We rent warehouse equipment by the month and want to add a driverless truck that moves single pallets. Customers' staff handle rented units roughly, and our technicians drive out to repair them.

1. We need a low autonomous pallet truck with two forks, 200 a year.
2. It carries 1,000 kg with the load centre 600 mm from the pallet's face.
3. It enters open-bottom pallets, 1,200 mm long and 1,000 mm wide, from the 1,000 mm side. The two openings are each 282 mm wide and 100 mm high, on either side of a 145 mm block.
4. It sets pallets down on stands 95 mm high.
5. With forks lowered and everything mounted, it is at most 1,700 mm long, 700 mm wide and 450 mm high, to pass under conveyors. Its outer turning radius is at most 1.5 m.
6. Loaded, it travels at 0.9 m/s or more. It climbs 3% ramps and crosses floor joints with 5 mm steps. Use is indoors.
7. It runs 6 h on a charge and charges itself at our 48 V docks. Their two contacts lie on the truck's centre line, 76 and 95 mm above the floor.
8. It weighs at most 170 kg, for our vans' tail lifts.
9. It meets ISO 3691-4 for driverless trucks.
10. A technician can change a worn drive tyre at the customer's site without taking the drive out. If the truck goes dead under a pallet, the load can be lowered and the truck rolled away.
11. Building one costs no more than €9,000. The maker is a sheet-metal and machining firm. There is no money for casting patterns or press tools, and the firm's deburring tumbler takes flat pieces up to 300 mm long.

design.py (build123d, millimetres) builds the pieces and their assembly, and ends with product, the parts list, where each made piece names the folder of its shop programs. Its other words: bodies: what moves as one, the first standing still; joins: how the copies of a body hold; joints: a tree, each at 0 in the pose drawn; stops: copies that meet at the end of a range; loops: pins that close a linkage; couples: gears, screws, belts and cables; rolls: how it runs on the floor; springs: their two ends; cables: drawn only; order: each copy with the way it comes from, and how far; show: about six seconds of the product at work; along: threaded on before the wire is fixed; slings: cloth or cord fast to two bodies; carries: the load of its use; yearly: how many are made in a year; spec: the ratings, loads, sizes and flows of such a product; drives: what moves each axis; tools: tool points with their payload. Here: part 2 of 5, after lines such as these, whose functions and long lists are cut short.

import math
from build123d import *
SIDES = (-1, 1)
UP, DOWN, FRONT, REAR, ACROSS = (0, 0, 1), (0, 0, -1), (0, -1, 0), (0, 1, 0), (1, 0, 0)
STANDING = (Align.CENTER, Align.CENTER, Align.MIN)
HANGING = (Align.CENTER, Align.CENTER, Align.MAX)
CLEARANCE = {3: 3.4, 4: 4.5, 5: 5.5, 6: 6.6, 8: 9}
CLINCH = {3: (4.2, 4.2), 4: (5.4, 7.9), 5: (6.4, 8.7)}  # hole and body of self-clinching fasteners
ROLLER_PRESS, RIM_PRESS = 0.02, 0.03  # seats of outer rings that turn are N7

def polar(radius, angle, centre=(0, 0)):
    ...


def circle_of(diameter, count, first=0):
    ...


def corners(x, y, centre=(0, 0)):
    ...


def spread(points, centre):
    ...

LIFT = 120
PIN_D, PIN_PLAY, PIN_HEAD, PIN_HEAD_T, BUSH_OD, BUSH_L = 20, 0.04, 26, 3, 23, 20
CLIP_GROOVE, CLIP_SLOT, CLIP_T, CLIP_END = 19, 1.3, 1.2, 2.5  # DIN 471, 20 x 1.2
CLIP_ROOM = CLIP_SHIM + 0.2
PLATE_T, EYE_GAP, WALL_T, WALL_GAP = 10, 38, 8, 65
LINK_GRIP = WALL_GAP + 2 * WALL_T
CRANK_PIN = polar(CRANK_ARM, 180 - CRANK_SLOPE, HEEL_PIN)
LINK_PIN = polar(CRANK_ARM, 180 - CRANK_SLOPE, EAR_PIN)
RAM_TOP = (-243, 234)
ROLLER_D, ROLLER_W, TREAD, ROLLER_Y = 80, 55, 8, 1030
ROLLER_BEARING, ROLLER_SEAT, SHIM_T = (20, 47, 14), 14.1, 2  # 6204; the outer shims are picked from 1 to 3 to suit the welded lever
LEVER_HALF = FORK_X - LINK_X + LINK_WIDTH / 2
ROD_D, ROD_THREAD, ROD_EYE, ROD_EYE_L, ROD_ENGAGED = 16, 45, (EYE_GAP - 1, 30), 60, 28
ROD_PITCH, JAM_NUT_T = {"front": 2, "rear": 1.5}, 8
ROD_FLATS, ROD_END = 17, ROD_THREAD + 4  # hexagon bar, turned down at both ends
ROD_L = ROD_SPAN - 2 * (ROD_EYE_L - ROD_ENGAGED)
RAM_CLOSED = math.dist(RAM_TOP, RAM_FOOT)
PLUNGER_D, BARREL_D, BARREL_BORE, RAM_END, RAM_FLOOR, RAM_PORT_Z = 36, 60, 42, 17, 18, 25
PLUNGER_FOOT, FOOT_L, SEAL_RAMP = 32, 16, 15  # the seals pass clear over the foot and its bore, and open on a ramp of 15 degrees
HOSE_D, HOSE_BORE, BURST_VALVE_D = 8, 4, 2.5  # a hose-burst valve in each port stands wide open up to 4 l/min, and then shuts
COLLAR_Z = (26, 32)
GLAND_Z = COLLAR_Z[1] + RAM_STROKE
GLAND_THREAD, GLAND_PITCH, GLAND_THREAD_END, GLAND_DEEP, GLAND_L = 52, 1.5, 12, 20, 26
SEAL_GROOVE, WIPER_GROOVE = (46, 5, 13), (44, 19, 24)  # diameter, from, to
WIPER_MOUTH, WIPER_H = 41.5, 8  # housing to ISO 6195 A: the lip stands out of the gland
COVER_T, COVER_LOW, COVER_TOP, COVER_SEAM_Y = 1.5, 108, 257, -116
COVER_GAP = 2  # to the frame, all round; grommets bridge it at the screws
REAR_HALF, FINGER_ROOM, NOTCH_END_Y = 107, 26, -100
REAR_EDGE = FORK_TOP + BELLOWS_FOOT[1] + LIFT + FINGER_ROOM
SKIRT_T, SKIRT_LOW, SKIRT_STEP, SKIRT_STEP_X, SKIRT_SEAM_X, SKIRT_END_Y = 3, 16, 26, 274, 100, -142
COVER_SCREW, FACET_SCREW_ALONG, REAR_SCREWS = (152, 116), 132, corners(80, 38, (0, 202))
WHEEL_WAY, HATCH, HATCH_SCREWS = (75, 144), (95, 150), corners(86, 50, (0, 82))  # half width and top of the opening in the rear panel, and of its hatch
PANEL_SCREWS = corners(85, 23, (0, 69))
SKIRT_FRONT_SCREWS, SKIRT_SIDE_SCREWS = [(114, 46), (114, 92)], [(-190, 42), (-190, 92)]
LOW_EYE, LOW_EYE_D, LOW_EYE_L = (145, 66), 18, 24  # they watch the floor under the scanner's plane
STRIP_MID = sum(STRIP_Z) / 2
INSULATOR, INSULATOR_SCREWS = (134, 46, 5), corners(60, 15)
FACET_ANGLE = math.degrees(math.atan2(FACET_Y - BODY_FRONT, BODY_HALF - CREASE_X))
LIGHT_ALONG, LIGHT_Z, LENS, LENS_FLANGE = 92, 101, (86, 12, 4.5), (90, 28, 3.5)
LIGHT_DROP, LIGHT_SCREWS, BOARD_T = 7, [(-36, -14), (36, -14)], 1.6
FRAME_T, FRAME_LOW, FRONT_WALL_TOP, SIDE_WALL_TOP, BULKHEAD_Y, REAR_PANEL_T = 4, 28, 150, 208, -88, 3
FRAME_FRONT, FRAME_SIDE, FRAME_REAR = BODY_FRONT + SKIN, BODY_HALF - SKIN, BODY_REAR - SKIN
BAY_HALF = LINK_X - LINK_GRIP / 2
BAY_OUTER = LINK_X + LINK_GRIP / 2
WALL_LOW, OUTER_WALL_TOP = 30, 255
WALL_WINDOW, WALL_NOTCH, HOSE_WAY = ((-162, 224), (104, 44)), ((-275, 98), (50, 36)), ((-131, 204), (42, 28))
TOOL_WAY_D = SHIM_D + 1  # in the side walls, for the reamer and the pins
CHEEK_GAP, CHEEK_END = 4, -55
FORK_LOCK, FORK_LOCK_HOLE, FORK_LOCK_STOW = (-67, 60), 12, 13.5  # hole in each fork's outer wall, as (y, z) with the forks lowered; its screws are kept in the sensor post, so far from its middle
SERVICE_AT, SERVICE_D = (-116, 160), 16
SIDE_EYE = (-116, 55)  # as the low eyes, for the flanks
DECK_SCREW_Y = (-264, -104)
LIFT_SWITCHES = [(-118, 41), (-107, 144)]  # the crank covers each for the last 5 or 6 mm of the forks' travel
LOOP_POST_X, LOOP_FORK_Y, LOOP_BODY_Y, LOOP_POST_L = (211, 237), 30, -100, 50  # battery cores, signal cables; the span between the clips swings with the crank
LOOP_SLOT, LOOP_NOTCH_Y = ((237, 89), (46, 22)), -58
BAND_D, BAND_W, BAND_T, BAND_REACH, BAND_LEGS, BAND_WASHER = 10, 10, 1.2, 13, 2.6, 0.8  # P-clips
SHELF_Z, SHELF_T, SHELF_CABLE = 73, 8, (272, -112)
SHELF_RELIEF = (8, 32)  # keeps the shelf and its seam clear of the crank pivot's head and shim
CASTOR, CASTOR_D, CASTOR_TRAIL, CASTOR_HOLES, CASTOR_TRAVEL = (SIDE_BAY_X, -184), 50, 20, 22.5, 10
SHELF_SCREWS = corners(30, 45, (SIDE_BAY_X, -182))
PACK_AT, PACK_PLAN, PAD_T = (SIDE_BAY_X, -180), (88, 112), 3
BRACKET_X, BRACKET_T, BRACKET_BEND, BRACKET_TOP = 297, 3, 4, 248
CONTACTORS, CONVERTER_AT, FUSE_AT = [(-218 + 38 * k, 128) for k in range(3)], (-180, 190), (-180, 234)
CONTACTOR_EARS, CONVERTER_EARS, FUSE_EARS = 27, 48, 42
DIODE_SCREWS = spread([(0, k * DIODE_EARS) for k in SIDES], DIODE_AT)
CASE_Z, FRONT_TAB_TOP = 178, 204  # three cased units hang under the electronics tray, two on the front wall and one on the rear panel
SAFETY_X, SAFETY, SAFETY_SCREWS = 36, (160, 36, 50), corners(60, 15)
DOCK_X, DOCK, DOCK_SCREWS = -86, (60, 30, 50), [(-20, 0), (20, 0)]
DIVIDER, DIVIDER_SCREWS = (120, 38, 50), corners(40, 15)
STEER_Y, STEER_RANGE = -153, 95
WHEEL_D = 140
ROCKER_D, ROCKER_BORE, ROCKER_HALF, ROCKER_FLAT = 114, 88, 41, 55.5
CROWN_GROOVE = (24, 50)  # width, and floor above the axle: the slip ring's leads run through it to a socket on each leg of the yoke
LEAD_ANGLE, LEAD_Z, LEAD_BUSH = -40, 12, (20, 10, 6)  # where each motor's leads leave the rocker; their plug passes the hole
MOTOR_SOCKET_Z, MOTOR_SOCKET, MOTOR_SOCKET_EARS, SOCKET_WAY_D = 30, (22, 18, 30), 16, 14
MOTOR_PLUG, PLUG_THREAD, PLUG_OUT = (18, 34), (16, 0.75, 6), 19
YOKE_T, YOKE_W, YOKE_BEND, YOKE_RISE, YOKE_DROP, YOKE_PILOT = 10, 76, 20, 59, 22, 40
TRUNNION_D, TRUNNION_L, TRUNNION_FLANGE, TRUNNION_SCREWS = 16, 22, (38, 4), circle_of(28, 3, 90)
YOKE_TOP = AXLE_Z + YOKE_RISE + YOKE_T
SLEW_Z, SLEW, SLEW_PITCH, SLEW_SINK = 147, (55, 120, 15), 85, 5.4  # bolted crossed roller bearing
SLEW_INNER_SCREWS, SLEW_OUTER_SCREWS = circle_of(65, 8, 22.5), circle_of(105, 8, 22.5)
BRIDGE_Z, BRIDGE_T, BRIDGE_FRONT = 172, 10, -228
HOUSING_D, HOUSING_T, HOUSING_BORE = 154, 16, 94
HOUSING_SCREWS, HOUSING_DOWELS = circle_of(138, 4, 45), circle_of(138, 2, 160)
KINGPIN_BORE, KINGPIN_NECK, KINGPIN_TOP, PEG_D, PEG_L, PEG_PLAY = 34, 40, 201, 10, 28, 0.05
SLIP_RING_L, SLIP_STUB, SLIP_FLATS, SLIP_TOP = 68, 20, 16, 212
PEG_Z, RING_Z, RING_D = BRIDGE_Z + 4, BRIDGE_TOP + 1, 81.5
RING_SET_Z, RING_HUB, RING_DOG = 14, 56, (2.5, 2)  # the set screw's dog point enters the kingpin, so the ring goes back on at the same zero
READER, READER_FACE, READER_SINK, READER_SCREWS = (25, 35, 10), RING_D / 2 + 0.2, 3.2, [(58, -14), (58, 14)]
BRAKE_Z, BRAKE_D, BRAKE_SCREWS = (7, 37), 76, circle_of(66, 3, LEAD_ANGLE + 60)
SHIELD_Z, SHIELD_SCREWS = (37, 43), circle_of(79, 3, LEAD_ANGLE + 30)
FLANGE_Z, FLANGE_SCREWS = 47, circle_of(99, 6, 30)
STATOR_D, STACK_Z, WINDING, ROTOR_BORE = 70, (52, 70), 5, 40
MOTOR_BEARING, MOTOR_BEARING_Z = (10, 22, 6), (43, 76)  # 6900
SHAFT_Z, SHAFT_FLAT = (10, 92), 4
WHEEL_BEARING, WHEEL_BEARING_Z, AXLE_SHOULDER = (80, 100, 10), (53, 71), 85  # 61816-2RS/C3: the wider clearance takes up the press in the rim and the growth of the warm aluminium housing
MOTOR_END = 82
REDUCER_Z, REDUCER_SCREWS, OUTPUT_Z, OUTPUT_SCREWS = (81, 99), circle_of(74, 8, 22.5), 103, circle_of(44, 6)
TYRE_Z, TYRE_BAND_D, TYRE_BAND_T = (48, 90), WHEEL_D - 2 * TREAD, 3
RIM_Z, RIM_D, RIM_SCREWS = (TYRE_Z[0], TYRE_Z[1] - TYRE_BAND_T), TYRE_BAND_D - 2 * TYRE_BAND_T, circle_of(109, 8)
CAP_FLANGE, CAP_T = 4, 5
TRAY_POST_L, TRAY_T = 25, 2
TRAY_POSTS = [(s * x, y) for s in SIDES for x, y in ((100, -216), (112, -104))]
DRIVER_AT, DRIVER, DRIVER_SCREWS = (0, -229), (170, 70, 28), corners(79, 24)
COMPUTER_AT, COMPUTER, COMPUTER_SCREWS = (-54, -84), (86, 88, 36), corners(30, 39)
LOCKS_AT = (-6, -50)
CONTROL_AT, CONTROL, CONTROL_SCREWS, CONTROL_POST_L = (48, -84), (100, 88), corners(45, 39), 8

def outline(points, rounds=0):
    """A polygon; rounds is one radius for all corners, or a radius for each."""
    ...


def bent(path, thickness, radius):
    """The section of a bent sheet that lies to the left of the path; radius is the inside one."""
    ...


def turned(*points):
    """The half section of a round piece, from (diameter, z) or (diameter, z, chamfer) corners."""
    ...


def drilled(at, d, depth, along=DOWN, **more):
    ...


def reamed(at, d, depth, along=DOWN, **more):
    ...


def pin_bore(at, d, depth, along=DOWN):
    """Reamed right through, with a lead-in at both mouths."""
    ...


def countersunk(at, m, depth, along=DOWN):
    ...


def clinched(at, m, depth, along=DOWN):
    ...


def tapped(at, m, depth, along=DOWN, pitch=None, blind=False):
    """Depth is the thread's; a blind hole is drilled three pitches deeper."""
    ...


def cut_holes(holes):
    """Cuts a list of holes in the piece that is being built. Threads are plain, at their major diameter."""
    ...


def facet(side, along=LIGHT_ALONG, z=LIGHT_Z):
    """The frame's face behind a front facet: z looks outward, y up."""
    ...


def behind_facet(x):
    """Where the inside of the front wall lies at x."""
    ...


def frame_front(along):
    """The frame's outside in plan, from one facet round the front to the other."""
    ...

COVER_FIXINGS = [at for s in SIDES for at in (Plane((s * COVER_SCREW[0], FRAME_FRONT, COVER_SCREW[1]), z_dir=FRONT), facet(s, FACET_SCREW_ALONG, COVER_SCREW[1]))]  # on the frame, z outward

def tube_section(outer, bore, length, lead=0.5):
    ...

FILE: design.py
def headed_pin_section(grip):
    """The head bears on z = 0. A relief under it lets the grinding wheel run out."""
    d, groove = PIN_D - PIN_PLAY, -grip - CLIP_ROOM
    return turned((0, groove - CLIP_SLOT - CLIP_END), (d, groove - CLIP_SLOT - CLIP_END, 0.8), (d, groove - CLIP_SLOT), (CLIP_GROOVE, groove - CLIP_SLOT),
                  (CLIP_GROOVE, groove), (d, groove), (d, -2), (d - 0.6, -2), (d - 0.6, 0), (PIN_HEAD, 0), (PIN_HEAD, PIN_HEAD_T, 0.5), (0, PIN_HEAD_T))


def make_link_pin():
    with BuildPart() as pin:
        revolve(headed_pin_section(LINK_GRIP), Axis.Z)
    return pin.part


def make_roller_axle():
    with BuildPart() as axle:
        revolve(headed_pin_section(2 * LEVER_HALF), Axis.Z)
    return axle.part


def make_pull_rod():
    """Its two threads differ in pitch, so it is set in place, with a spanner."""
    with BuildPart() as rod:
        revolve(turned((0, 0), (ROD_D, 0, 1.5), (ROD_D, ROD_L, 1.5), (0, ROD_L)), Axis.Z)
        with BuildSketch(Plane.XY.offset(ROD_END)):
            RegularPolygon(ROD_FLATS / 2, 6, major_radius=False)
        extrude(amount=ROD_L - 2 * ROD_END)
    return rod.part


ROD_EYE_THREADS = {end: [tapped((ROD_EYE_L, 0, 0), ROD_D, ROD_ENGAGED + 6, (-1, 0, 0), pitch, blind=True)] for end, pitch in ROD_PITCH.items()}


def rod_eye(end):
    wide, high = ROD_EYE
    with BuildPart() as eye:
        with BuildSketch():
            Circle(high / 2)
            Rectangle(ROD_EYE_L, high, align=(Align.MIN, Align.CENTER))
        extrude(amount=wide / 2, both=True)
        cut_holes([pin_bore((0, 0, wide / 2), BUSH_OD, wide), *ROD_EYE_THREADS[end]])
    return eye.part


def make_front_rod_eye():
    return rod_eye("front")


def make_rear_rod_eye():
    return rod_eye("rear")


def make_roller_core():
    outer, seat, half = ROLLER_D - 2 * TREAD, ROLLER_BEARING[1] - ROLLER_PRESS, ROLLER_W / 2
    floor = half - ROLLER_SEAT
    with BuildPart() as core:
        revolve(turned((seat, -half, 0.5), (outer, -half), (outer, half), (seat, half, 0.5), (seat, floor), (seat - 6, floor), (seat - 6, -floor), (seat, -floor)), Axis.Z)
    return core.part


def tread_section(diameter, low, high):
    """Polyurethane, 93 Shore A, crowned 1 degree each way from its middle."""
    edge = diameter - (high - low) * math.tan(math.radians(1))
    return turned((diameter - 2 * TREAD, low), (edge, low, 2), (diameter, (low + high) / 2), (edge, high, 2), (diameter - 2 * TREAD, high))


def make_roller_tread():
    with BuildPart() as tread:
        revolve(tread_section(ROLLER_D, -ROLLER_W / 2, ROLLER_W / 2), Axis.Z)
    return tread.part


# ---------------------------------------------------------------- rams

BARREL_HOLES = [reamed((BARREL_D / 2, 0, 0), BUSH_OD, BARREL_D, (-1, 0, 0)),
                tapped((0, BARREL_D / 2, RAM_PORT_Z), 10, (BARREL_D - BARREL_BORE) / 2 + 1, FRONT, pitch=1)]
PLUNGER_HOLES = [reamed((PLUNGER_FOOT / 2, 0, RAM_CLOSED), BUSH_OD, PLUNGER_FOOT, (-1, 0, 0)),
                 drilled((0, 0, RAM_FLOOR), 6, COLLAR_Z[1] + 5 - RAM_FLOOR, UP, blind=True),
                 *(drilled((0, PLUNGER_D / 2, z), 3, PLUNGER_D, FRONT) for z in (RAM_FLOOR + 4, COLLAR_Z[1] + 2))]  # oil passes the collar
GLAND_WRENCH = [drilled((x, y, GLAND_L), 4, 4, blind=True) for x, y in circle_of(51, 2)]
O_RING_BORE, O_RING_SEAT, O_RING_ROOM, BACK_UP_T, O_RING_RAMP = 50, 53.2, 2.6, 1.4, 1.5
O_RING_END = GLAND_THREAD_END + O_RING_ROOM + BACK_UP_T
BARREL_STEP = GLAND_Z - 1  # the gland seats on its flange alone
BARREL_THREAD, THREAD_RELIEF = (BARREL_STEP + 3, GLAND_Z + GLAND_THREAD_END - 0.5), GLAND_THREAD + 0.4
FOOT_Z = RAM_CLOSED - FOOT_L
RAMP_Z = round(FOOT_Z - (PLUNGER_D - PLUNGER_FOOT) / 2 / math.tan(math.radians(SEAL_RAMP)), 1)


def make_ram_barrel():
    mouth, (first, last) = GLAND_Z + GLAND_DEEP, BARREL_THREAD
    lead_in = O_RING_SEAT + 2 * O_RING_RAMP * math.tan(math.radians(SEAL_RAMP))
    with BuildPart() as barrel:
        revolve(turned((0, -RAM_END), (BARREL_D, -RAM_END, 9), (BARREL_D, mouth, 0.5), (lead_in, mouth), (O_RING_SEAT, mouth - O_RING_RAMP), (O_RING_SEAT, last), (GLAND_THREAD, last),
                       (GLAND_THREAD, first), (THREAD_RELIEF, first), (THREAD_RELIEF, BARREL_STEP), (BARREL_BORE, BARREL_STEP, 0.5), (BARREL_BORE, RAM_FLOOR), (0, RAM_FLOOR)), Axis.Z)
        cut_holes(BARREL_HOLES)
    return barrel.part


def make_ram_gland():
    """Guides the plunger, holds its seal and wiper, and stops its collar at full lift."""
    bore, land, (seal, seal_from, seal_to), (wiper, wiper_from, wiper_to) = PLUNGER_D + 0.04, O_RING_SEAT - 0.08, SEAL_GROOVE, WIPER_GROOVE
    with BuildPart() as gland:
        revolve(turned((bore, 0, 0.5), (GLAND_THREAD, 0, 1.2), (GLAND_THREAD, GLAND_THREAD_END), (O_RING_BORE, GLAND_THREAD_END), (O_RING_BORE, O_RING_END), (land, O_RING_END), (land, GLAND_DEEP),
                       (BARREL_D - 2, GLAND_DEEP), (BARREL_D - 2, GLAND_L, 0.5), (WIPER_MOUTH, GLAND_L, 0.5), (WIPER_MOUTH, wiper_to), (wiper, wiper_to), (wiper, wiper_from), (bore, wiper_from),
                       (bore, seal_to), (seal, seal_to), (seal, seal_from), (bore, seal_from)), Axis.Z)
        cut_holes(GLAND_WRENCH)
    return gland.part


def make_plunger():
    d, collar, end = PLUNGER_D - PIN_PLAY, BARREL_BORE - 0.1, RAM_CLOSED + RAM_END
    with BuildPart() as plunger:
        revolve(turned((0, RAM_FLOOR), (d, RAM_FLOOR, 1), (d, COLLAR_Z[0]), (collar, COLLAR_Z[0], 0.5), (collar, COLLAR_Z[1]), (d, COLLAR_Z[1]),
                       (d, RAMP_Z), (PLUNGER_FOOT, FOOT_Z), (PLUNGER_FOOT, end, 2), (0, end)), Axis.Z)
        cut_holes(PLUNGER_HOLES)
    return plunger.part


# ---------------------------------------------------------------- body frame

WALL_PINS = (CRANK_PIN, LINK_PIN, RAM_TOP)
WALL_PIN_HOLES = [pin_bore((*point, WALL_T), PIN_D, WALL_T) for point in WALL_PINS]
INNER_WALL_HOLES = [tapped((y, COVER_TOP, WALL_T / 2), 4, 10, FRONT, blind=True) for y in DECK_SCREW_Y]
OUTER_WALL_HOLES = [*(tapped((*point, WALL_T), 8, WALL_T, pitch=1) for point in LIFT_SWITCHES), *(tapped((*point, WALL_T), 4, WALL_T) for point in DIODE_SCREWS)]


def wall_sketch(front, top):
    """A link wall, with a window and a notch for hoses and cables."""
    with BuildSketch() as wall:
        Polygon((front, WALL_LOW), (BULKHEAD_Y, WALL_LOW), (BULKHEAD_Y, top), (front, top), align=None)
        for centre, size in (WALL_WINDOW, WALL_NOTCH, HOSE_WAY):
            with Locations(centre):
                RectangleRounded(*size, 6, mode=Mode.SUBTRACT)
    return wall.sketch


def make_inner_wall():
    with BuildPart() as wall:
        extrude(wall_sketch(FRAME_FRONT + FRAME_T, COVER_TOP), WALL_T)
        cut_holes(WALL_PIN_HOLES + INNER_WALL_HOLES)
    return wall.part


def make_outer_wall():
    with BuildPart() as wall:
        extrude(wall_sketch(behind_facet(BAY_OUTER), OUTER_WALL_TOP), WALL_T)
        cut_holes(WALL_PIN_HOLES + OUTER_WALL_HOLES)
    return wall.part


BRIDGE_HOLES = [*(tapped((x, y - STEER_Y, BRIDGE_T), 5, BRIDGE_T) for x, y in TRAY_POSTS), *(tapped((x, y, BRIDGE_T), 3, BRIDGE_T) for x, y in READER_SCREWS),
                *(drilled((x, y, BRIDGE_T), CLEARANCE[8], BRIDGE_T) for x, y in HOUSING_SCREWS), *(pin_bore((x, y, BRIDGE_T), 6.05, BRIDGE_T) for x, y in HOUSING_DOWELS)]


def make_bridge():
    """Rests on the drive unit. The ends of its sector are the steering stops."""
    reach = HOUSING_BORE / 2
    with BuildSketch() as opening:
        Circle(reach)
        ends = [polar(PEG_D / 2, 90 + s * (STEER_RANGE + 90)) for s in SIDES]
        far = [polar(2 * reach, 90 + s * STEER_RANGE, end) for s, end in zip(SIDES, ends)]
        Polygon(far[1], (0, -4 * reach), far[0], ends[0], ends[1], align=None, mode=Mode.SUBTRACT)
        Circle(SLEW[0] / 2 + 1.5)
    with BuildPart() as bridge:
        with BuildSketch():
            with Locations((0, (BRIDGE_FRONT + BULKHEAD_Y) / 2 - STEER_Y)):
                Rectangle(2 * BAY_HALF, BULKHEAD_Y - BRIDGE_FRONT)
            with Locations([(s * BAY_HALF, LINK_PIN[0] - STEER_Y) for s in SIDES]):
                RectangleRounded(32, 36, 5, mode=Mode.SUBTRACT)  # room for the circlips of the link pins
            add(opening.sketch, mode=Mode.SUBTRACT)
        extrude(amount=BRIDGE_T)
        cut_holes(BRIDGE_HOLES)
    return bridge.part


FRONT_WALL_HOLES = [tapped((x, FRAME_FRONT, z), 4, FRAME_T, REAR) for x, z in PANEL_SCREWS + [(s * x, z) for s in SIDES for x, z in SKIRT_FRONT_SCREWS]]
FRONT_WALL_HOLES += [tapped(tuple(at.origin), 4, FRAME_T, tuple(-at.z_dir)) for at in COVER_FIXINGS]
FRONT_CASE_SCREWS = spread(SAFETY_SCREWS, (SAFETY_X, CASE_Z)) + spread(DOCK_SCREWS, (DOCK_X, CASE_Z))
FRONT_WALL_HOLES += [countersunk((x, FRAME_FRONT, z), 4, FRAME_T, REAR) for x, z in FRONT_CASE_SCREWS]
FRAME_CORNER = (FRAME_SIDE - FRAME_T, behind_facet(FRAME_SIDE - FRAME_T))
FRONT_WALL_END = facet(1, 0).to_local_coords(Vector(FRAME_CORNER)).X


def make_front_wall():
    """Follows the front. It is open behind the charging strips, the low sensors and the lights."""
    with BuildPart() as wall:
        extrude(Plane.XY.offset(FRAME_LOW) * bent(frame_front(FRONT_WALL_END), FRAME_T, FRAME_T), FRONT_WALL_TOP - FRAME_LOW, dir=UP)
        with Locations((0, FRAME_FRONT + FRAME_T / 2, FRONT_WALL_TOP)):
            Box(2 * (BAY_HALF + WALL_T - 2), FRAME_T, FRONT_TAB_TOP - FRONT_WALL_TOP, align=STANDING)
        with BuildSketch(Plane.XZ.offset(-FRAME_FRONT)):
            with Locations((0, STRIP_MID)):
                RectangleRounded(INSULATOR[0] + 6, INSULATOR[1] + 6, 4)
            with Locations([(s * LOW_EYE[0], LOW_EYE[1]) for s in SIDES]):
                Circle(LOW_EYE_D / 2 + 1)
        extrude(amount=-FRAME_T, mode=Mode.SUBTRACT)
        for side in SIDES:
            with BuildSketch(facet(side)):
                with Locations((side * 8, -LIGHT_DROP)):
                    RectangleRounded(LENS_FLANGE[0] + 26, LENS_FLANGE[1] + 6, 4)
            extrude(amount=-FRAME_T, mode=Mode.SUBTRACT)
        cut_holes(FRONT_WALL_HOLES)
    return wall.part


def side_wall_holes(side):
    return [*(tapped((side * FRAME_SIDE, y, z), 4, FRAME_T, (-side, 0, 0)) for y, z in SKIRT_SIDE_SCREWS),
            tapped((side * FRAME_SIDE, *SIDE_EYE), LOW_EYE_D, FRAME_T, (-side, 0, 0), pitch=1)]


def side_wall():
    """The black plate in the cover's notch. It turns in as a bulkhead, slotted for the fork's cables. Skirt and cover hide its two tool ways."""
    with BuildPart() as wall:
        extrude(Plane.XY.offset(SKIRT_STEP) * bent([(FRAME_SIDE, FRAME_CORNER[1]), (FRAME_SIDE, BULKHEAD_Y), (BAY_OUTER, BULKHEAD_Y)], FRAME_T, FRAME_T), SIDE_WALL_TOP - SKIRT_STEP, dir=UP)
        with BuildSketch(Plane.XZ.offset(-BULKHEAD_Y)):
            with Locations(LOOP_SLOT[0]):
                RectangleRounded(*LOOP_SLOT[1], 6)
        extrude(amount=FRAME_T, mode=Mode.SUBTRACT)
        cut_holes([*side_wall_holes(1), *(drilled((FRAME_SIDE, *pin), TOOL_WAY_D, FRAME_T, (-1, 0, 0)) for pin in (CRANK_PIN, LINK_PIN))])
    return wall.part


def make_right_side_wall():
    with BuildPart() as wall:
        add(side_wall())
        cut_holes([drilled((FRAME_SIDE, *SERVICE_AT), SERVICE_D + 0.3, FRAME_T, (-1, 0, 0))])
    return wall.part


def make_left_side_wall():
    with BuildPart() as wall:
        add(side_wall())
        mirror(about=Plane.YZ, mode=Mode.REPLACE)
    return wall.part


def make_cheek():
    """Runs on from the side wall beside the fork's heel and the bellows, closer to them than a finger is thick. Its thread, too narrow for a finger, takes the screw that locks the raised fork."""
    top, front = REAR_EDGE - COVER_GAP, NOTCH_END_Y + 2
    with BuildPart() as cheek:
        extrude(outline([(BULKHEAD_Y, SKIRT_STEP), (CHEEK_END, SKIRT_STEP), (CHEEK_END, top), (front, top), (front, SIDE_WALL_TOP), (BULKHEAD_Y, SIDE_WALL_TOP)], [0, 8, 8, 0, 0, 0]), FRAME_T, dir=UP)
        cut_holes([tapped((FORK_LOCK[0], FORK_LOCK[1] + LIFT, FRAME_T), 8, FRAME_T)])
    return cheek.part


REAR_CASE_SCREWS = spread(DIVIDER_SCREWS, (0, CASE_Z))
REAR_PANEL_HOLES = [*(clinched((x, FRAME_REAR, z), 4, REAR_PANEL_T, FRONT) for x, z in REAR_SCREWS + HATCH_SCREWS), *(countersunk((x, FRAME_REAR, z), 4, REAR_PANEL_T, FRONT) for x, z in REAR_CASE_SCREWS)]


def make_rear_panel():
    """Closes the drive bay between the forks. A tyre passes through its opening."""
    flange = BULKHEAD_Y + REAR_PANEL_T
    right = [(BAY_HALF + WALL_T - 2, flange), (REAR_HALF, flange), (REAR_HALF, FRAME_REAR)]
    with BuildPart() as panel:
        extrude(Plane.XY.offset(SKIRT_LOW) * bent(right + [(-x, y) for x, y in right[::-1]], REAR_PANEL_T, REAR_PANEL_T), OUTER_WALL_TOP - SKIRT_LOW, dir=UP)
        with BuildSketch(Plane.XZ.offset(-FRAME_REAR)):
            with Locations((0, SKIRT_LOW)):
                RectangleRounded(2 * WHEEL_WAY[0], 2 * (WHEEL_WAY[1] - SKIRT_LOW), 20)
        extrude(amount=REAR_PANEL_T, mode=Mode.SUBTRACT)
        cut_holes(REAR_PANEL_HOLES)
    return panel.part


def make_wheel_hatch():
    """Off for a tyre change: with the forks raised and locked, the link walls on blocks and the drive steered square, a wheel's cap and tyre come out to the rear."""
    half, top = HATCH
    with BuildPart() as hatch:
        with BuildSketch():
            with Locations((0, (SKIRT_LOW + top) / 2)):
                RectangleRounded(2 * half, top - SKIRT_LOW, 4)
            with Locations(HATCH_SCREWS):
                Circle(CLEARANCE[4] / 2, mode=Mode.SUBTRACT)
        extrude(amount=REAR_PANEL_T)
    return hatch.part


CASTOR_SCREWS = corners(CASTOR_HOLES, CASTOR_HOLES, CASTOR)
SHELF_HOLES = [*(tapped((x, y, SHELF_T), 6, SHELF_T) for x, y in CASTOR_SCREWS), *(drilled((x, y, SHELF_T), CLEARANCE[5], SHELF_T) for x, y in SHELF_SCREWS)]
SHELF_CLIP_HOLES = [tapped((x, LOOP_BODY_Y, SHELF_T), 4, SHELF_T) for x in LOOP_POST_X]


def make_shelf():
    """Floor of a side bay: the castor hangs under it. Its front edge is notched for the light."""
    side, rear, corner = FRAME_SIDE - FRAME_T, BULKHEAD_Y - FRAME_T, FRAME_T + 1
    with BuildPart() as shelf:
        extrude(outline([(BAY_OUTER, behind_facet(BAY_OUTER)), (side, behind_facet(side)), (side, rear - corner), (side - corner, rear), (BAY_OUTER, rear)]), SHELF_T, dir=UP)
        with BuildSketch():
            with Locations(tuple(facet(1).offset(-FRAME_T).origin)[:2]):
                RectangleRounded(LENS_FLANGE[0] + 2, 8, 2, rotation=FACET_ANGLE)
            with Locations((BAY_OUTER, CRANK_PIN[0])):
                RectangleRounded(2 * SHELF_RELIEF[0], SHELF_RELIEF[1], 4)
        extrude(amount=SHELF_T, mode=Mode.SUBTRACT)
        with Locations(SHELF_CABLE):
            Hole(6)
        cut_holes(SHELF_HOLES + SHELF_CLIP_HOLES)
    return shelf.part


def make_pack_pad():
    with BuildPart() as pad:
        with BuildSketch():
            with Locations(PACK_AT):
                RectangleRounded(*PACK_PLAN, 6)
            with Locations(SHELF_SCREWS):
                Circle(3, mode=Mode.SUBTRACT)
        extrude(amount=PAD_T)
    return pad.part


SHELF_TOP = SHELF_Z + SHELF_T
CONTACTOR_SCREWS = [(y, z + k * CONTACTOR_EARS) for y, z in CONTACTORS for k in SIDES]
GEAR_SCREWS = CONTACTOR_SCREWS + [(at[0] + k * ears, at[1]) for at, ears in ((CONVERTER_AT, CONVERTER_EARS), (FUSE_AT, FUSE_EARS)) for k in SIDES]
BRACKET_HOLES = [*(clinched((x, y, SHELF_TOP), 5, BRACKET_T, UP) for x, y in SHELF_SCREWS), *(clinched((BRACKET_X, y, z), 4, BRACKET_T, (-1, 0, 0)) for y, z in GEAR_SCREWS)]


def make_power_bracket():
    """Carries the contactors, the fuse and the converter."""
    path = [(PACK_AT[0] - PACK_PLAN[0] / 2, SHELF_TOP), (BRACKET_X, SHELF_TOP), (BRACKET_X, BRACKET_TOP)]
    with BuildPart() as bracket:
        extrude(Plane.XZ.offset(-PACK_AT[1]) * bent(path, BRACKET_T, BRACKET_BEND), PACK_PLAN[1] / 2, both=True)
        cut_holes(BRACKET_HOLES)
    return bracket.part


UNIT_SCREWS = spread(DRIVER_SCREWS, DRIVER_AT) + spread(COMPUTER_SCREWS, COMPUTER_AT)

TRAY_HOLES = [*(clinched((x, y, TRAY_T), 4, TRAY_T) for x, y in UNIT_SCREWS), *(clinched((x, y, TRAY_T), 3, TRAY_T) for x, y in spread(CONTROL_SCREWS, CONTROL_AT))]


def make_electronics_tray():
    """Its waist lets hoses and cables pass. Its slot holds the slip ring's stub by the flats, and widens where the plugs come through."""
    right = [(88, -268), (88, -226), (110, -226), (110, -206), (80, -186), (80, -134), (BAY_HALF - 4, -114), (BAY_HALF - 4, -93), (101, -93), (101, -37)]
    with BuildPart() as tray:
        extrude(outline(right + [(-x, y) for x, y in right[::-1]], 2), TRAY_T, dir=UP)
        with BuildSketch():
            with Locations((0, STEER_Y)):
                RectangleRounded(SLIP_FLATS + 0.2, SLIP_STUB + 4, 2)
            with Locations((0, STEER_Y - SLIP_STUB)):
                Circle(13)
            with Locations(LOCKS_AT):
                Circle(5)
        extrude(amount=TRAY_T, mode=Mode.SUBTRACT)
        with Locations(TRAY_POSTS):
            Hole(CLEARANCE[5] / 2)
        cut_holes(TRAY_HOLES)
    return tray.part


def make_control_board():
    with BuildPart() as board:
        with BuildSketch():
            Rectangle(*CONTROL)
            with Locations(CONTROL_SCREWS):
                Circle(1.6, mode=Mode.SUBTRACT)
        extrude(amount=BOARD_T)
    return board.part


# ---------------------------------------------------------------- drive unit

HOUSING_SEAT = SLEW_Z + SLEW[2] - (BRIDGE_Z - HOUSING_T)
HOUSING_HOLES = [*(tapped((x, y, HOUSING_T), 5, HOUSING_T - HOUSING_SEAT) for x, y in SLEW_OUTER_SCREWS), *(tapped((x, y, HOUSING_T), 8, HOUSING_T) for x, y in HOUSING_SCREWS),
                 *(pin_bore((x, y, HOUSING_T), 6, HOUSING_T) for x, y in HOUSING_DOWELS)]


def make_bearing_housing():
    with BuildPart() as housing:
        revolve(turned((SLEW[1], 0, 0.8), (HOUSING_D, 0, 1), (HOUSING_D, HOUSING_T, 1), (HOUSING_BORE, HOUSING_T, 0.5), (HOUSING_BORE, HOUSING_SEAT), (SLEW[1], HOUSING_SEAT)), Axis.Z)
        cut_holes(HOUSING_HOLES)
    return housing.part


KINGPIN_FOOT = SLEW_Z - YOKE_TOP
KINGPIN_HOLES = [*(drilled((x, y, 0), CLEARANCE[5], KINGPIN_FOOT, UP) for x, y in SLEW_INNER_SCREWS),
                 tapped((0, -SLEW[0] / 2, PEG_Z - YOKE_TOP), 4, (SLEW[0] - KINGPIN_BORE) / 2 + 0.5, REAR),
                 drilled((0, KINGPIN_NECK / 2, RING_Z + RING_SET_Z - YOKE_TOP), RING_DOG[0], (KINGPIN_NECK - KINGPIN_BORE) / 2 + 0.5, FRONT),
                 reamed((0, SLEW[0] / 2, PEG_Z - YOKE_TOP), PEG_D + PEG_PLAY, (SLEW[0] - KINGPIN_BORE) / 2 + 1, FRONT)]


def make_kingpin():
    """Hollow, for the slip ring. It stands on the yoke at z = 0."""
    seat, neck, pilot, step, top = SLEW[0] - 0.02, KINGPIN_NECK - 0.03, YOKE_PILOT - 0.1, RING_Z - YOKE_TOP, KINGPIN_TOP - YOKE_TOP
    with BuildPart() as kingpin:
        revolve(turned((KINGPIN_BORE, -3, 0.5), (pilot, -3, 0.5), (pilot, 0), (YOKE_W, 0, 0.5), (YOKE_W, KINGPIN_FOOT, 0.5), (seat, KINGPIN_FOOT), (seat, step, 1), (neck, step),
                       (neck, top, 1), (KINGPIN_BORE, top, 1)), Axis.Z)
        cut_holes(KINGPIN_HOLES)
    return kingpin.part


YOKE_HALF = ROCKER_D / 2 + YOKE_T
YOKE_HOLES = [*(countersunk((x, y, YOKE_RISE), 5, YOKE_T, UP) for x, y in SLEW_INNER_SCREWS),
              *(pin_bore((0, s * YOKE_HALF, 0), TRUNNION_D, YOKE_T, (0, -s, 0)) for s in SIDES),
              *(tapped((x, s * YOKE_HALF, z), 5, YOKE_T, (0, -s, 0)) for s in SIDES for x, z in TRUNNION_SCREWS),
              *(drilled((0, s * YOKE_HALF, MOTOR_SOCKET_Z), SOCKET_WAY_D, YOKE_T, (0, -s, 0)) for s in SIDES),
              *(tapped((k * MOTOR_SOCKET_EARS, s * YOKE_HALF, MOTOR_SOCKET_Z), 4, YOKE_T, (0, -s, 0)) for s in SIDES for k in SIDES)]


def make_yoke():
    """A U about the rocker's axis. Its edges stop the rocker."""
    top = YOKE_RISE + YOKE_T
    with BuildPart() as yoke:
        extrude(Plane.YZ * bent([(YOKE_HALF, -YOKE_DROP), (YOKE_HALF, top), (-YOKE_HALF, top), (-YOKE_HALF, -YOKE_DROP)], YOKE_T, YOKE_BEND), YOKE_W / 2, both=True)
        fillet(yoke.edges().filter_by(Axis.Y).group_by(Axis.Z)[0], 8)
        Hole(YOKE_PILOT / 2 + 0.15)
        cut_holes(YOKE_HOLES)
    return yoke.part


TRUNNION_HOLES = [drilled((x, y, TRUNNION_FLANGE[1]), CLEARANCE[5], TRUNNION_FLANGE[1]) for x, y in TRUNNION_SCREWS]


def make_trunnion():
    d, (flange, thick) = TRUNNION_D - PIN_PLAY, TRUNNION_FLANGE
    with BuildPart() as pin:
        revolve(turned((0, -TRUNNION_L), (d, -TRUNNION_L, 1), (d, 0), (flange, 0), (flange, thick, 0.5), (0, thick)), Axis.Z)
        cut_holes(TRUNNION_HOLES)
    return pin.part


ROCKER_HOLES = [tapped((x, y, s * ROCKER_HALF), 5, 13, (0, 0, -s), blind=True) for s in SIDES for x, y in FLANGE_SCREWS]
ROCKER_LEAD_HOLES = [drilled((*polar(ROCKER_D / 2, angle), s * LEAD_Z), LEAD_BUSH[0], (ROCKER_D - ROCKER_BORE) / 2 + 2, (*polar(-1, angle), 0))
                     for s, angle in zip(SIDES, (180 - LEAD_ANGLE, LEAD_ANGLE))]
TRUNNION_BUSH = (TRUNNION_D, 18, 12, 24)


def make_rocker():
    """Tube along the axle. It holds both brakes and joins the two motor housings."""
    with BuildPart() as rocker:
        revolve(turned((ROCKER_BORE, -ROCKER_HALF, 0.5), (ROCKER_D, -ROCKER_HALF), (ROCKER_D, ROCKER_HALF), (ROCKER_BORE, ROCKER_HALF, 0.5)), Axis.Z)
        Box(2 * ROCKER_FLAT, ROCKER_D, 2 * ROCKER_HALF, mode=Mode.INTERSECT)  # thrust faces
        with Locations((0, CROWN_GROOVE[1], 0)):
            Box(ROCKER_D, ROCKER_D, CROWN_GROOVE[0], align=(Align.CENTER, Align.MIN, Align.CENTER), mode=Mode.SUBTRACT)
        cut_holes([pin_bore((ROCKER_FLAT, 0, 0), TRUNNION_BUSH[1], 2 * ROCKER_FLAT, (-1, 0, 0)), *ROCKER_HOLES, *ROCKER_LEAD_HOLES])
    return rocker.part


MOTOR_HOUSING_HOLES = [*(countersunk((x, y, FLANGE_Z), 5, FLANGE_Z - ROCKER_HALF) for x, y in FLANGE_SCREWS),
                       *(tapped((x, y, SHIELD_Z[1]), 3, 6, UP, blind=True) for x, y in SHIELD_SCREWS),
                       *(tapped((x, y, MOTOR_END), 3, 8, blind=True) for x, y in REDUCER_SCREWS)]


def make_motor_housing():
    """Holds the stator, and is the stub axle on which the wheel runs."""
    seat, bore = WHEEL_BEARING[0] - 0.02, STATOR_D + 0.05
    with BuildPart() as housing:
        revolve(turned((ROCKER_BORE, ROCKER_HALF, 0.4), (ROCKER_D - 2, ROCKER_HALF), (ROCKER_D - 2, FLANGE_Z), (AXLE_SHOULDER, FLANGE_Z), (AXLE_SHOULDER, WHEEL_BEARING_Z[0], 0.5),
                       (seat, WHEEL_BEARING_Z[0]), (seat, MOTOR_END, 0.5), (MOTOR_BEARING[1], MOTOR_END), (MOTOR_BEARING[1], MOTOR_BEARING_Z[1], 0.4), (STATOR_D - 3, MOTOR_BEARING_Z[1]),
                       (STATOR_D - 3, STACK_Z[1]), (bore, STACK_Z[1]), (bore, SHIELD_Z[1], 1), (ROCKER_BORE, SHIELD_Z[1])), Axis.Z)
        cut_holes(MOTOR_HOUSING_HOLES)
    return housing.part


SHIELD_T = SHIELD_Z[1] - SHIELD_Z[0]
LEAD_WAY, LEAD_WAY_D = (6.5, 35), 12
SHIELD_HOLES = [*(countersunk((x, y, SHIELD_Z[0]), 3, SHIELD_T, UP) for x, y in SHIELD_SCREWS), *(tapped((x, y, SHIELD_Z[0]), 4, SHIELD_T, UP) for x, y in BRAKE_SCREWS),
                *(drilled((*polar(s * LEAD_WAY[0], LEAD_ANGLE + 90, polar(LEAD_WAY[1], LEAD_ANGLE)), SHIELD_Z[0]), LEAD_WAY_D, SHIELD_T, UP) for s in SIDES)]


def make_end_shield():
    """Carries the rotor's inner bearing, is the brake's friction face, and centres the housing on the rocker."""
    (low, high), seat, outer = SHIELD_Z, MOTOR_BEARING[1], ROCKER_BORE - 0.05
    boss = high + MOTOR_BEARING[2]
    with BuildPart() as shield:
        revolve(turned((seat - 3, low), (outer, low, 0.5), (outer, high, 0.5), (seat + 10, high), (seat + 10, boss, 0.5), (seat, boss, 0.4), (seat, high), (seat - 3, high)), Axis.Z)
        cut_holes(SHIELD_HOLES)
    return shield.part


SHAFT_FLATS = [(SHAFT_Z[0], SHIELD_Z[0]), (MOTOR_END + 1, SHAFT_Z[1])]


def make_rotor_shaft():
    """Its bearing seats are m5. Flats drive the brake disc and the reducer's sun."""
    d, hub, (low, high) = MOTOR_BEARING[0] + 0.01, ROTOR_BORE - 0.05, (STACK_Z[0] - 2, STACK_Z[1] + 2)
    inner, outer = MOTOR_BEARING_Z[0] + MOTOR_BEARING[2], MOTOR_BEARING_Z[1] - 0.2
    with BuildPart() as shaft:
        revolve(turned((0, SHAFT_Z[0]), (d, SHAFT_Z[0], 0.5), (d, inner), (d + 3, inner), (d + 3, low), (hub, low, 0.5), (hub, high), (hub + 4, high), (hub + 4, high + 2),
                       (d + 3, high + 2), (d + 3, outer), (d, outer), (d, SHAFT_Z[1], 0.5), (0, SHAFT_Z[1])), Axis.Z)
        for start, end in SHAFT_FLATS:
            with Locations((0, SHAFT_FLAT + d / 2, start)):
                Box(d, d, end - start, align=STANDING, mode=Mode.SUBTRACT)
    return shaft.part


RIM_HOLES = [tapped((x, y, RIM_Z[1]), 4, 11, blind=True) for x, y in RIM_SCREWS]


def make_wheel_rim():
    (low, high), outer, seat, shoulder = RIM_Z, RIM_D - 0.1, WHEEL_BEARING[1] - RIM_PRESS, (WHEEL_BEARING_Z[0] + WHEEL_BEARING[2], WHEEL_BEARING_Z[1])
    with BuildPart() as rim:
        revolve(turned((seat, low, 0.5), (outer, low, 0.5), (outer, high, 0.8), (seat, high, 0.8), (seat, shoulder[1]), (seat - 5, shoulder[1]), (seat - 5, shoulder[0]), (seat, shoulder[0])), Axis.Z)
        cut_holes(RIM_HOLES)
    return rim.part


def make_wheel_spacer():
    with BuildPart() as spacer:
        revolve(tube_section(AXLE_SHOULDER + 1, WHEEL_BEARING[0] + 0.1, WHEEL_BEARING_Z[1] - WHEEL_BEARING_Z[0] - WHEEL_BEARING[2], 0.3), Axis.Z)
    return spacer.part


TYRE_BAND_HOLES = [drilled((x, y, TYRE_Z[1]), CLEARANCE[4], TYRE_BAND_T) for x, y in RIM_SCREWS]


def make_tyre_band():
    """The tread is moulded on it. It slides over the rim and is clamped under the hub cap, so that bearings and reducer stay when a tyre is changed."""
    (low, high), bore = TYRE_Z, WHEEL_BEARING[1]
    with BuildPart() as band:
        revolve(turned((RIM_D, low, 0.5), (TYRE_BAND_D, low), (TYRE_BAND_D, high), (bore, high, 0.5), (bore, RIM_Z[1]), (RIM_D, RIM_Z[1])), Axis.Z)
        cut_holes(TYRE_BAND_HOLES)
    return band.part


def make_tyre():
    with BuildPart() as tyre:
        revolve(tread_section(WHEEL_D, *TYRE_Z), Axis.Z)
    return tyre.part


CAP_HOLES = [*(drilled((x, y, TYRE_Z[1] + CAP_FLANGE), CLEARANCE[4], CAP_FLANGE) for x, y in RIM_SCREWS), *(countersunk((x, y, OUTPUT_Z + CAP_T), 5, CAP_T) for x, y in OUTPUT_SCREWS)]


def make_hub_cap():
    """Takes the torque from the reducer's flange to the rim. Its corner is cut back to swing inside the body."""
    face, pilot, room, top = TYRE_Z[1], WHEEL_BEARING[1] - 0.1, AXLE_SHOULDER + 4, OUTPUT_Z + CAP_T
    with BuildPart() as cap:
        revolve(turned((0, OUTPUT_Z), (room, OUTPUT_Z, 4), (room, face - 3), (pilot, face - 3, 0.5), (pilot, face), (TYRE_BAND_D - 2, face), (TYRE_BAND_D - 2, face + CAP_FLANGE, 0.5),
                       (room + 7, face + CAP_FLANGE), (room + 7, top, 8), (0, top)), Axis.Z)
        cut_holes(CAP_HOLES)
    return cap.part


# ---------------------------------------------------------------- standard parts

def make_screw(standard, m, length):
    """The head bears on z = 0 and the shank points down."""
    tip = [(0, -length), (m, -length, 0.12 * m)]
    if standard == "ISO4762":
        head, top, key = {3: 5.5, 4: 7, 5: 8.5, 6: 10, 8: 13}[m], m, 0.8 * m
        section = turned(*tip, (m, 0), (head, 0), (head, top, 0.1 * m), (0, top))
    elif standard == "ISO10642":
        head, top, key = 2.24 * m, 0, 0.6 * m
        section = turned(*tip, (m, -0.62 * m), (head, 0), (0, 0))
    else:
        head, top, key = 1.9 * m, 0.55 * m, 0.6 * m
        section = turned(*tip, (m, 0), (head, 0), (head, 0.15 * top), (0.85 * head, 0.55 * top), (0.5 * head, top), (0, top))
    with BuildPart() as screw:
        revolve(section, Axis.Z)
        with BuildSketch(Plane.XY.offset(top)):
            RegularPolygon(key / 2, 6, major_radius=False)
        extrude(amount=-0.4 * m, mode=Mode.SUBTRACT)
    return screw.part


def make_tapping_screw(length, d=2.9):
    with BuildPart() as screw:
        revolve(turned((0, -length), (0.6, -length), (d, 2.3 - length), (d, 0), (5.5, 0), (5.5, 2.4, 1), (0, 2.4)), Axis.Z)
    return screw.part


def make_nut(d, flats, high):
    with BuildPart() as nut:
        with BuildSketch():
            RegularPolygon(flats / 2, 6, major_radius=False)
            Circle(d / 2, mode=Mode.SUBTRACT)
        extrude(amount=high)
    return nut.part


def make_clinch_nut(m):
    shank, body = CLINCH[m]
    with BuildPart() as nut:
        revolve(turned((m, -0.9), (shank, -0.9), (shank, 0), (body, 0), (body, 2), (m, 2)), Axis.Z)
    return nut.part


def make_ring(bore, outer, high, low=0):
    with BuildPart() as ring:
        revolve(turned((bore, low), (outer, low), (outer, high), (bore, high)), Axis.Z)
    return ring.part


def make_dowel(d, length):
    with BuildPart() as dowel:
        revolve(turned((0, 0), (d, 0, 0.1 * d), (d, length, 0.1 * d), (0, length)), Axis.Z)
    return dowel.part


def make_set_screw(m, length):
    with BuildPart() as screw:
        revolve(turned((0, -length), (m, -length, 0.12 * m), (m, 0), (0, 0)), Axis.Z)
        with BuildSketch():
            RegularPolygon(m / 4, 6, major_radius=False)
        extrude(amount=-0.6 * m, mode=Mode.SUBTRACT)
    return screw.part


def make_dog_screw(m, length):
    with BuildPart() as screw:
        add(make_set_screw(m, length - RING_DOG[1]))
        with Locations((0, 0, -length)):
            Cylinder(RING_DOG[0] / 2 - 0.02, RING_DOG[1], align=STANDING)
    return screw.part


def make_standoff(m, flats, length, stud):
    with BuildPart() as post:
        with BuildSketch():
            RegularPolygon(flats / 2, 6, major_radius=False)
        extrude(amount=length)
        Cylinder(m / 2, stud, align=HANGING)
        with Locations((0, 0, length)):
            Cylinder(m / 2, 2 * m, align=HANGING, mode=Mode.SUBTRACT)
    return post.part


def make_flanged_bush(bore, outer, length, flange):
    wall = (outer - bore) / 2
    with BuildPart() as bush:
        revolve(turned((bore + 0.03, wall - length), (outer, wall - length, 0.4), (outer, 0), (flange, 0), (flange, wall), (bore + 0.03, wall, 0.6)), Axis.Z)
    return bush.part


def make_plain_bush():
    with BuildPart() as bush:
        revolve(turned((PIN_D, 0, 0.3), (BUSH_OD - 0.7, 0), (BUSH_OD, 1), (BUSH_OD, BUSH_L - 1), (BUSH_OD - 0.7, BUSH_L), (PIN_D, BUSH_L, 0.3)), Axis.Z)
        Box(0.3, BUSH_OD, BUSH_L, align=(Align.CENTER, Align.MAX, Align.MIN), mode=Mode.SUBTRACT)  # the joint
    return bush.part


def make_circlip():
    inner = CLIP_GROOVE / 2
    with BuildPart() as clip:
        with BuildSketch():
            with Locations((0, 0.5)):
                Circle(inner + 2.1)
            Rectangle(11.6, inner + 4, align=(Align.CENTER, Align.MAX))
            Circle(inner + 4, mode=Mode.INTERSECT)
            Circle(inner, mode=Mode.SUBTRACT)
            Rectangle(3.6, 2 * inner, align=(Align.CENTER, Align.MAX), mode=Mode.SUBTRACT)
            with Locations((-3.8, -10.9), (3.8, -10.9)):
                Circle(1, mode=Mode.SUBTRACT)
        extrude(amount=CLIP_T)
    return clip.part


def make_inner_ring(bore, outer, wide):
    return make_ring(bore, bore + 0.32 * (outer - bore), wide)


def make_outer_ring(bore, outer, wide):
    """With its balls and seals, which stand back from the faces."""
    inside, land = bore + 0.32 * (outer - bore) + 0.4, outer - 0.3 * (outer - bore)
    with BuildPart() as ring:
        revolve(turned((inside, 0.4), (land, 0.4), (land, 0), (outer, 0, 0.3), (outer, wide, 0.3), (land, wide), (land, wide - 0.4), (inside, wide - 0.4)), Axis.Z)
    return ring.part


def make_lip_seal(shaft, outer, high, squeeze):
    """A U section whose lips open toward +z."""
    wall, lip = (outer - shaft) / 4, outer + 2 * squeeze  # both lips are squeezed; only the outer one is drawn so
    with BuildPart() as seal:
        revolve(turned((shaft + 0.6, 0), (outer, 0, 0.3), (lip, high), (outer - wall, high), ((shaft + outer) / 2, high / 2), (shaft + wall, high), (shaft, high), (shaft, 0.7 * high)), Axis.Z)
    return seal.part


def make_wiper():
    """Its foot snaps into the groove, and its lip leans out onto the plunger."""
    shaft, (outer, start, end) = PLUNGER_D - PIN_PLAY, WIPER_GROOVE
    foot = end - start - 0.2
    with BuildPart() as wiper:
        revolve(turned((shaft + 1.5, 0), (outer, 0, 0.3), (outer, foot), (WIPER_MOUTH - 0.5, foot), (shaft + 1.5, WIPER_H), (shaft, WIPER_H), (shaft, WIPER_H - 1), (shaft + 1.5, foot)), Axis.Z)
    return wiper.part


def make_o_ring():
    with BuildPart() as ring:
        Torus(O_RING_BORE / 2 + 1, 1)
    return ring.part


def make_back_up_ring():
    with BuildPart() as ring:
        add(make_ring(O_RING_BORE, O_RING_SEAT, BACK_UP_T))
        with Locations(Pos(0, O_RING_BORE / 2, BACK_UP_T / 2) * Rot(0, 60, 0)):
            Box(0.2, 10, 10, mode=Mode.SUBTRACT)  # the scarf cut
    return ring.part


def make_grommet(d, bore, panel, thick=3):
    """Pushed in from above, its tapered lip first."""
    lip = d + 1.6
    with BuildPart() as grommet:
        revolve(turned((bore, -panel - thick), (lip, -panel - thick, thick / 2), (lip, -panel), (d, -panel), (d, 0), (d + 4, 0), (d + 4, thick, 1), (bore, thick)), Axis.Z)
    return grommet.part


def make_cable_clip():
    """The screw stands on the origin, and the cable runs along y beside it."""
    outer, centre = BAND_D / 2 + BAND_T, (-BAND_REACH, BAND_D / 2 + BAND_T)
    with BuildPart() as clip:
        with BuildSketch(Plane.XZ):
            with Locations(centre):
                Circle(outer)
            Polygon((-BAND_REACH, 0), (BAND_W / 2, 0), (BAND_W / 2, BAND_LEGS), (-BAND_REACH, BAND_LEGS), align=None)
            with Locations(centre):
                Circle(BAND_D / 2, mode=Mode.SUBTRACT)
        extrude(amount=BAND_W / 2, both=True)
        fillet(clip.edges().filter_by(Axis.Z).group_by(Axis.X)[-1], 4)
        Hole(2.2)
    return clip.part


def make_hose_fitting():
    with BuildPart() as fitting:
        with BuildSketch():
            RegularPolygon(6.5, 6, major_radius=False)
        extrude(amount=6)
        Cylinder(5, 7, align=HANGING)
        Cylinder(5.5, 16, align=STANDING)
        Hole(BURST_VALVE_D / 2)
        with Locations((0, 0, 16)):
            Hole(HOSE_BORE / 2, 19)
    return fitting.part


def make_ring_terminal():
    with BuildPart() as terminal:
        with BuildSketch():
            Circle(4.5)
            Rectangle(10, 5, align=(Align.MIN, Align.CENTER))
            Circle(2.15, mode=Mode.SUBTRACT)
        extrude(amount=0.8)
        with Locations(Plane.YZ.offset(7) * Pos(0, 3)):
            Cylinder(2.9, 9, align=STANDING)
    return terminal.part


# ---------------------------------------------------------------- bought units of the drive

def make_stator_stack():
    with BuildPart() as stack:
        revolve(turned((51, STACK_Z[0]), (STATOR_D, STACK_Z[0]), (STATOR_D, STACK_Z[1]), (51, STACK_Z[1])), Axis.Z)
        with PolarLocations(25.5, 18):
            Box(2.4, 1.2, 2 * STACK_Z[1], mode=Mode.SUBTRACT)
    return stack.part


def make_stator_windings():
    with BuildPart() as windings:
        for face, end in ((STACK_Z[0], STACK_Z[0] - WINDING), (STACK_Z[1], STACK_Z[1] + WINDING)):
            revolve(turned((53.6, face), (STATOR_D - 4, face), (STATOR_D - 4, end, 1.5), (53.6, end, 1.5)), Axis.Z)
    return windings.part


def make_hall_board():
    return make_ring(52, 63, STACK_Z[0] - WINDING, STACK_Z[0] - WINDING - 1.2)


def make_rotor_ring():
    low, high = STACK_Z[0] - 2, STACK_Z[1] + 2
    with BuildPart() as rotor:
        revolve(turned((ROTOR_BORE, low), (49.8, low), (49.8, high), (ROTOR_BORE, high)), Axis.Z)
        with PolarLocations(24.9, 20):
            Box(5, 0.5, 2 * high, mode=Mode.SUBTRACT)  # between the magnets
    return rotor.part


def flatted_bore():
    d = MOTOR_BEARING[0] + 0.03
    with BuildSketch() as bore:
        Circle(d / 2)
        with Locations((0, SHAFT_FLAT + 0.02 + d / 2)):
            Rectangle(d, d, mode=Mode.SUBTRACT)
    return bore.sketch


def make_brake_body():
    """Coil and armature, drawn released."""
    back, face = BRAKE_Z
    with BuildPart() as brake:
        revolve(turned((19, back), (BRAKE_D, back, 0.8), (BRAKE_D, face - 9.8), (BRAKE_D - 1, face - 9.8), (BRAKE_D - 1, face - 5.8), (19, face - 5.8)), Axis.Z)
        with Locations([(x, y, back) for x, y in BRAKE_SCREWS]):
            Cylinder(3.5, face - back, align=STANDING)
            Hole(2.15)
    return brake.part


def make_brake_disc():
    face = BRAKE_Z[1] - 0.15
    with BuildPart() as disc:
        revolve(turned((0, face - 14), (18, face - 14), (18, face - 5.5), (57, face - 5.5), (57, face), (0, face)), Axis.Z)
        extrude(flatted_bore(), face, mode=Mode.SUBTRACT)
    return disc.part


def make_shaft_encoder():
    back = BRAKE_Z[0]
    with BuildPart() as encoder:
        revolve(turned((0, back - 5), (34, back - 5, 0.8), (34, back), (10, back), (10, back - 1), (0, back - 1)), Axis.Z)
        with Locations((0, 19, back - 4.5)):
            Box(10, 8, 4.5, align=STANDING)  # keyed socket
    return encoder.part


REDUCER_SINK = 3.5


def make_reducer_ring():
    (low, high), pilot = REDUCER_Z, WHEEL_BEARING[0]
    with BuildPart() as ring:
        revolve(turned((19, MOTOR_END), (pilot, MOTOR_END), (pilot, low), (AXLE_SHOULDER, low), (AXLE_SHOULDER, high, 1), (57, high), (57, high - 1.5), (62, high - 1.5),
                       (62, MOTOR_END + 2), (19, MOTOR_END + 2)), Axis.Z)
        with Locations([(x, y, high) for x, y in REDUCER_SCREWS]):
            CounterBoreHole(CLEARANCE[3] / 2, 3, REDUCER_SINK)
    return ring.part


def make_reducer_sun():
    with BuildPart() as sun:
        with Locations((0, 0, SHAFT_FLATS[1][0])):
            Cylinder(7, 10, align=STANDING)
        extrude(flatted_bore(), OUTPUT_Z, mode=Mode.SUBTRACT)
    return sun.part


OUTPUT_HOLES = [tapped((x, y, OUTPUT_Z), 5, 9) for x, y in OUTPUT_SCREWS]


def make_reducer_output():
    low, high = MOTOR_END + 2.5, REDUCER_Z[1] - 2
    with BuildPart() as carrier:
        revolve(turned((19, low), (61, low), (61, high), (56, high), (56, OUTPUT_Z, 0.5), (0, OUTPUT_Z), (0, SHAFT_Z[1] + 1.5), (19, SHAFT_Z[1] + 1.5)), Axis.Z)
        cut_holes(OUTPUT_HOLES)
    return carrier.part


SLEW_INNER_HOLES = [tapped((x, y, SLEW[2]), 5, SLEW[2]) for x, y in SLEW_INNER_SCREWS]


def make_slew_outer_ring():
    p, mid = SLEW_PITCH + 0.5, SLEW[2] / 2
    with BuildPart() as ring:
        revolve(turned((p, 0), (SLEW[1], 0, 0.75), (SLEW[1], SLEW[2], 0.75), (p, SLEW[2]), (p, mid + 4.2), (p + 8.4, mid), (p, mid - 4.2)), Axis.Z)
        with Locations([Plane((x, y, 0), z_dir=DOWN) for x, y in SLEW_OUTER_SCREWS]):
            CounterBoreHole(CLEARANCE[5] / 2, 4.75, SLEW_SINK)
    return ring.part


def make_slew_inner_ring():
    p, mid = SLEW_PITCH - 0.5, SLEW[2] / 2  # the row of crossed rollers is drawn as a ridge
    with BuildPart() as ring:
        revolve(turned((SLEW[0], 0, 0.75), (p, 0), (p, mid - 4.4), (p + 8.8, mid), (p, mid + 4.4), (p, SLEW[2]), (SLEW[0], SLEW[2], 0.75)), Axis.Z)
        cut_holes(SLEW_INNER_HOLES)
    return ring.part


RING_HOLES = [tapped((0, RING_HUB / 2, RING_SET_Z), 4, 9, FRONT)]


def make_encoder_ring():
    with BuildPart() as ring:
        revolve(turned((KINGPIN_NECK, 0), (RING_D, 0), (RING_D, 10), (RING_HUB, 10), (RING_HUB, 18, 0.5), (KINGPIN_NECK, 18)), Axis.Z)
        cut_holes(RING_HOLES)
    return ring.part


def make_slip_ring_case():
    """It sits in the kingpin on its flange, and turns with it."""
    d, flange = KINGPIN_BORE - 0.05, KINGPIN_NECK - 2
    with BuildPart() as case:
        revolve(turned((0, -SLIP_RING_L), (d, -SLIP_RING_L, 1), (d, 0), (flange, 0), (flange, 2), (SLIP_STUB + 0.1, 2), (SLIP_STUB + 0.1, -4), (28.1, -4), (28.1, -60), (0, -60)), Axis.Z)
    return case.part


def make_slip_ring_stub():
    """Carries the rings, and stands still."""
    top = SLIP_TOP - KINGPIN_TOP
    with BuildPart() as stub:
        revolve(turned((0, -59.9), (28, -59.9), (28, -4.1), (SLIP_STUB, -4.1), (SLIP_STUB, top, 0.8), (0, top)), Axis.Z)
        with Locations([(s * (SLIP_FLATS + SLIP_STUB) / 2, 0, 3) for s in SIDES]):
            Box(SLIP_STUB, SLIP_STUB, top, align=STANDING, mode=Mode.SUBTRACT)
    return stub.part


MOTOR_SOCKET_HOLES = [tapped((0, -MOTOR_SOCKET[1] / 2, PLUG_OUT), PLUG_THREAD[0], PLUG_THREAD[2] + 2, REAR, PLUG_THREAD[1])]


def make_motor_socket():
    """Angled, on a flange: the slip ring's leads enter its back, and its mouth looks down."""
    with BuildPart() as socket:
        Box(*MOTOR_SOCKET, align=STANDING)
        fillet(socket.edges().filter_by(Axis.Y).group_by(Axis.Z)[-1], 8)
        with BuildSketch():
            RectangleRounded(2 * MOTOR_SOCKET_EARS + 10, MOTOR_SOCKET[1], 3)
            with GridLocations(2 * MOTOR_SOCKET_EARS, 0, 2, 1):
                Circle(CLEARANCE[4] / 2, mode=Mode.SUBTRACT)
        extrude(amount=3)
        cut_holes(MOTOR_SOCKET_HOLES)
    return socket.part


def make_motor_plug():
    """Its fluted coupling screw bears on z = 0."""
    (d, length), (thread_d, _, engaged) = MOTOR_PLUG, PLUG_THREAD
    with BuildPart() as plug:
        revolve(turned((0, -engaged), (thread_d, -engaged, 0.6), (thread_d, 0), (d, 0), (d, 12, 0.5), (d - 3, 12), (d - 3, length, 2), (0, length)), Axis.Z)
        with PolarLocations(d / 2, 12):
            with Locations((0, 0, 2)):
                Cylinder(0.8, length, align=STANDING, mode=Mode.SUBTRACT)
    return plug.part


def make_lead_bush():
    """Slit, so that it goes round leads that have their plug on."""
    d, bore, deep = LEAD_BUSH
    with BuildPart() as bush:
        revolve(turned((bore, -deep, 1), (d + 0.4, -deep, 1), (d + 0.4, 0), (d + 4, 0), (d + 4, 2, 1), (bore, 2, 1)), Axis.Z)
        Box(0.2, d, 3 * deep, align=(Align.CENTER, Align.MIN, Align.CENTER), mode=Mode.SUBTRACT)
    return bush.part


def make_encoder_reader():
    with BuildPart() as reader:
        with Locations((READER_FACE, 0, 0)):
            Box(*READER, align=(Align.MIN, Align.CENTER, Align.MIN))
        fillet(reader.edges().filter_by(Axis.Z), 1.5)
        chamfer(reader.edges().group_by(Axis.Z)[-1], 0.5)
        for wide, deep in ((CLEARANCE[3], READER[2]), (5.8, READER_SINK)):  # slots to set the air gap
            with BuildSketch(Plane.XY.offset(READER[2])):
                with Locations(READER_SCREWS):
                    SlotCenterToCenter(2, wide)
            extrude(amount=-deep, mode=Mode.SUBTRACT)
        with Locations(Plane((READER_FACE + READER[0], 0, READER[2] / 2), z_dir=(1, 0, 0))):
            Cylinder(3.45, 4, align=STANDING)  # the cable's sleeve
    return reader.part
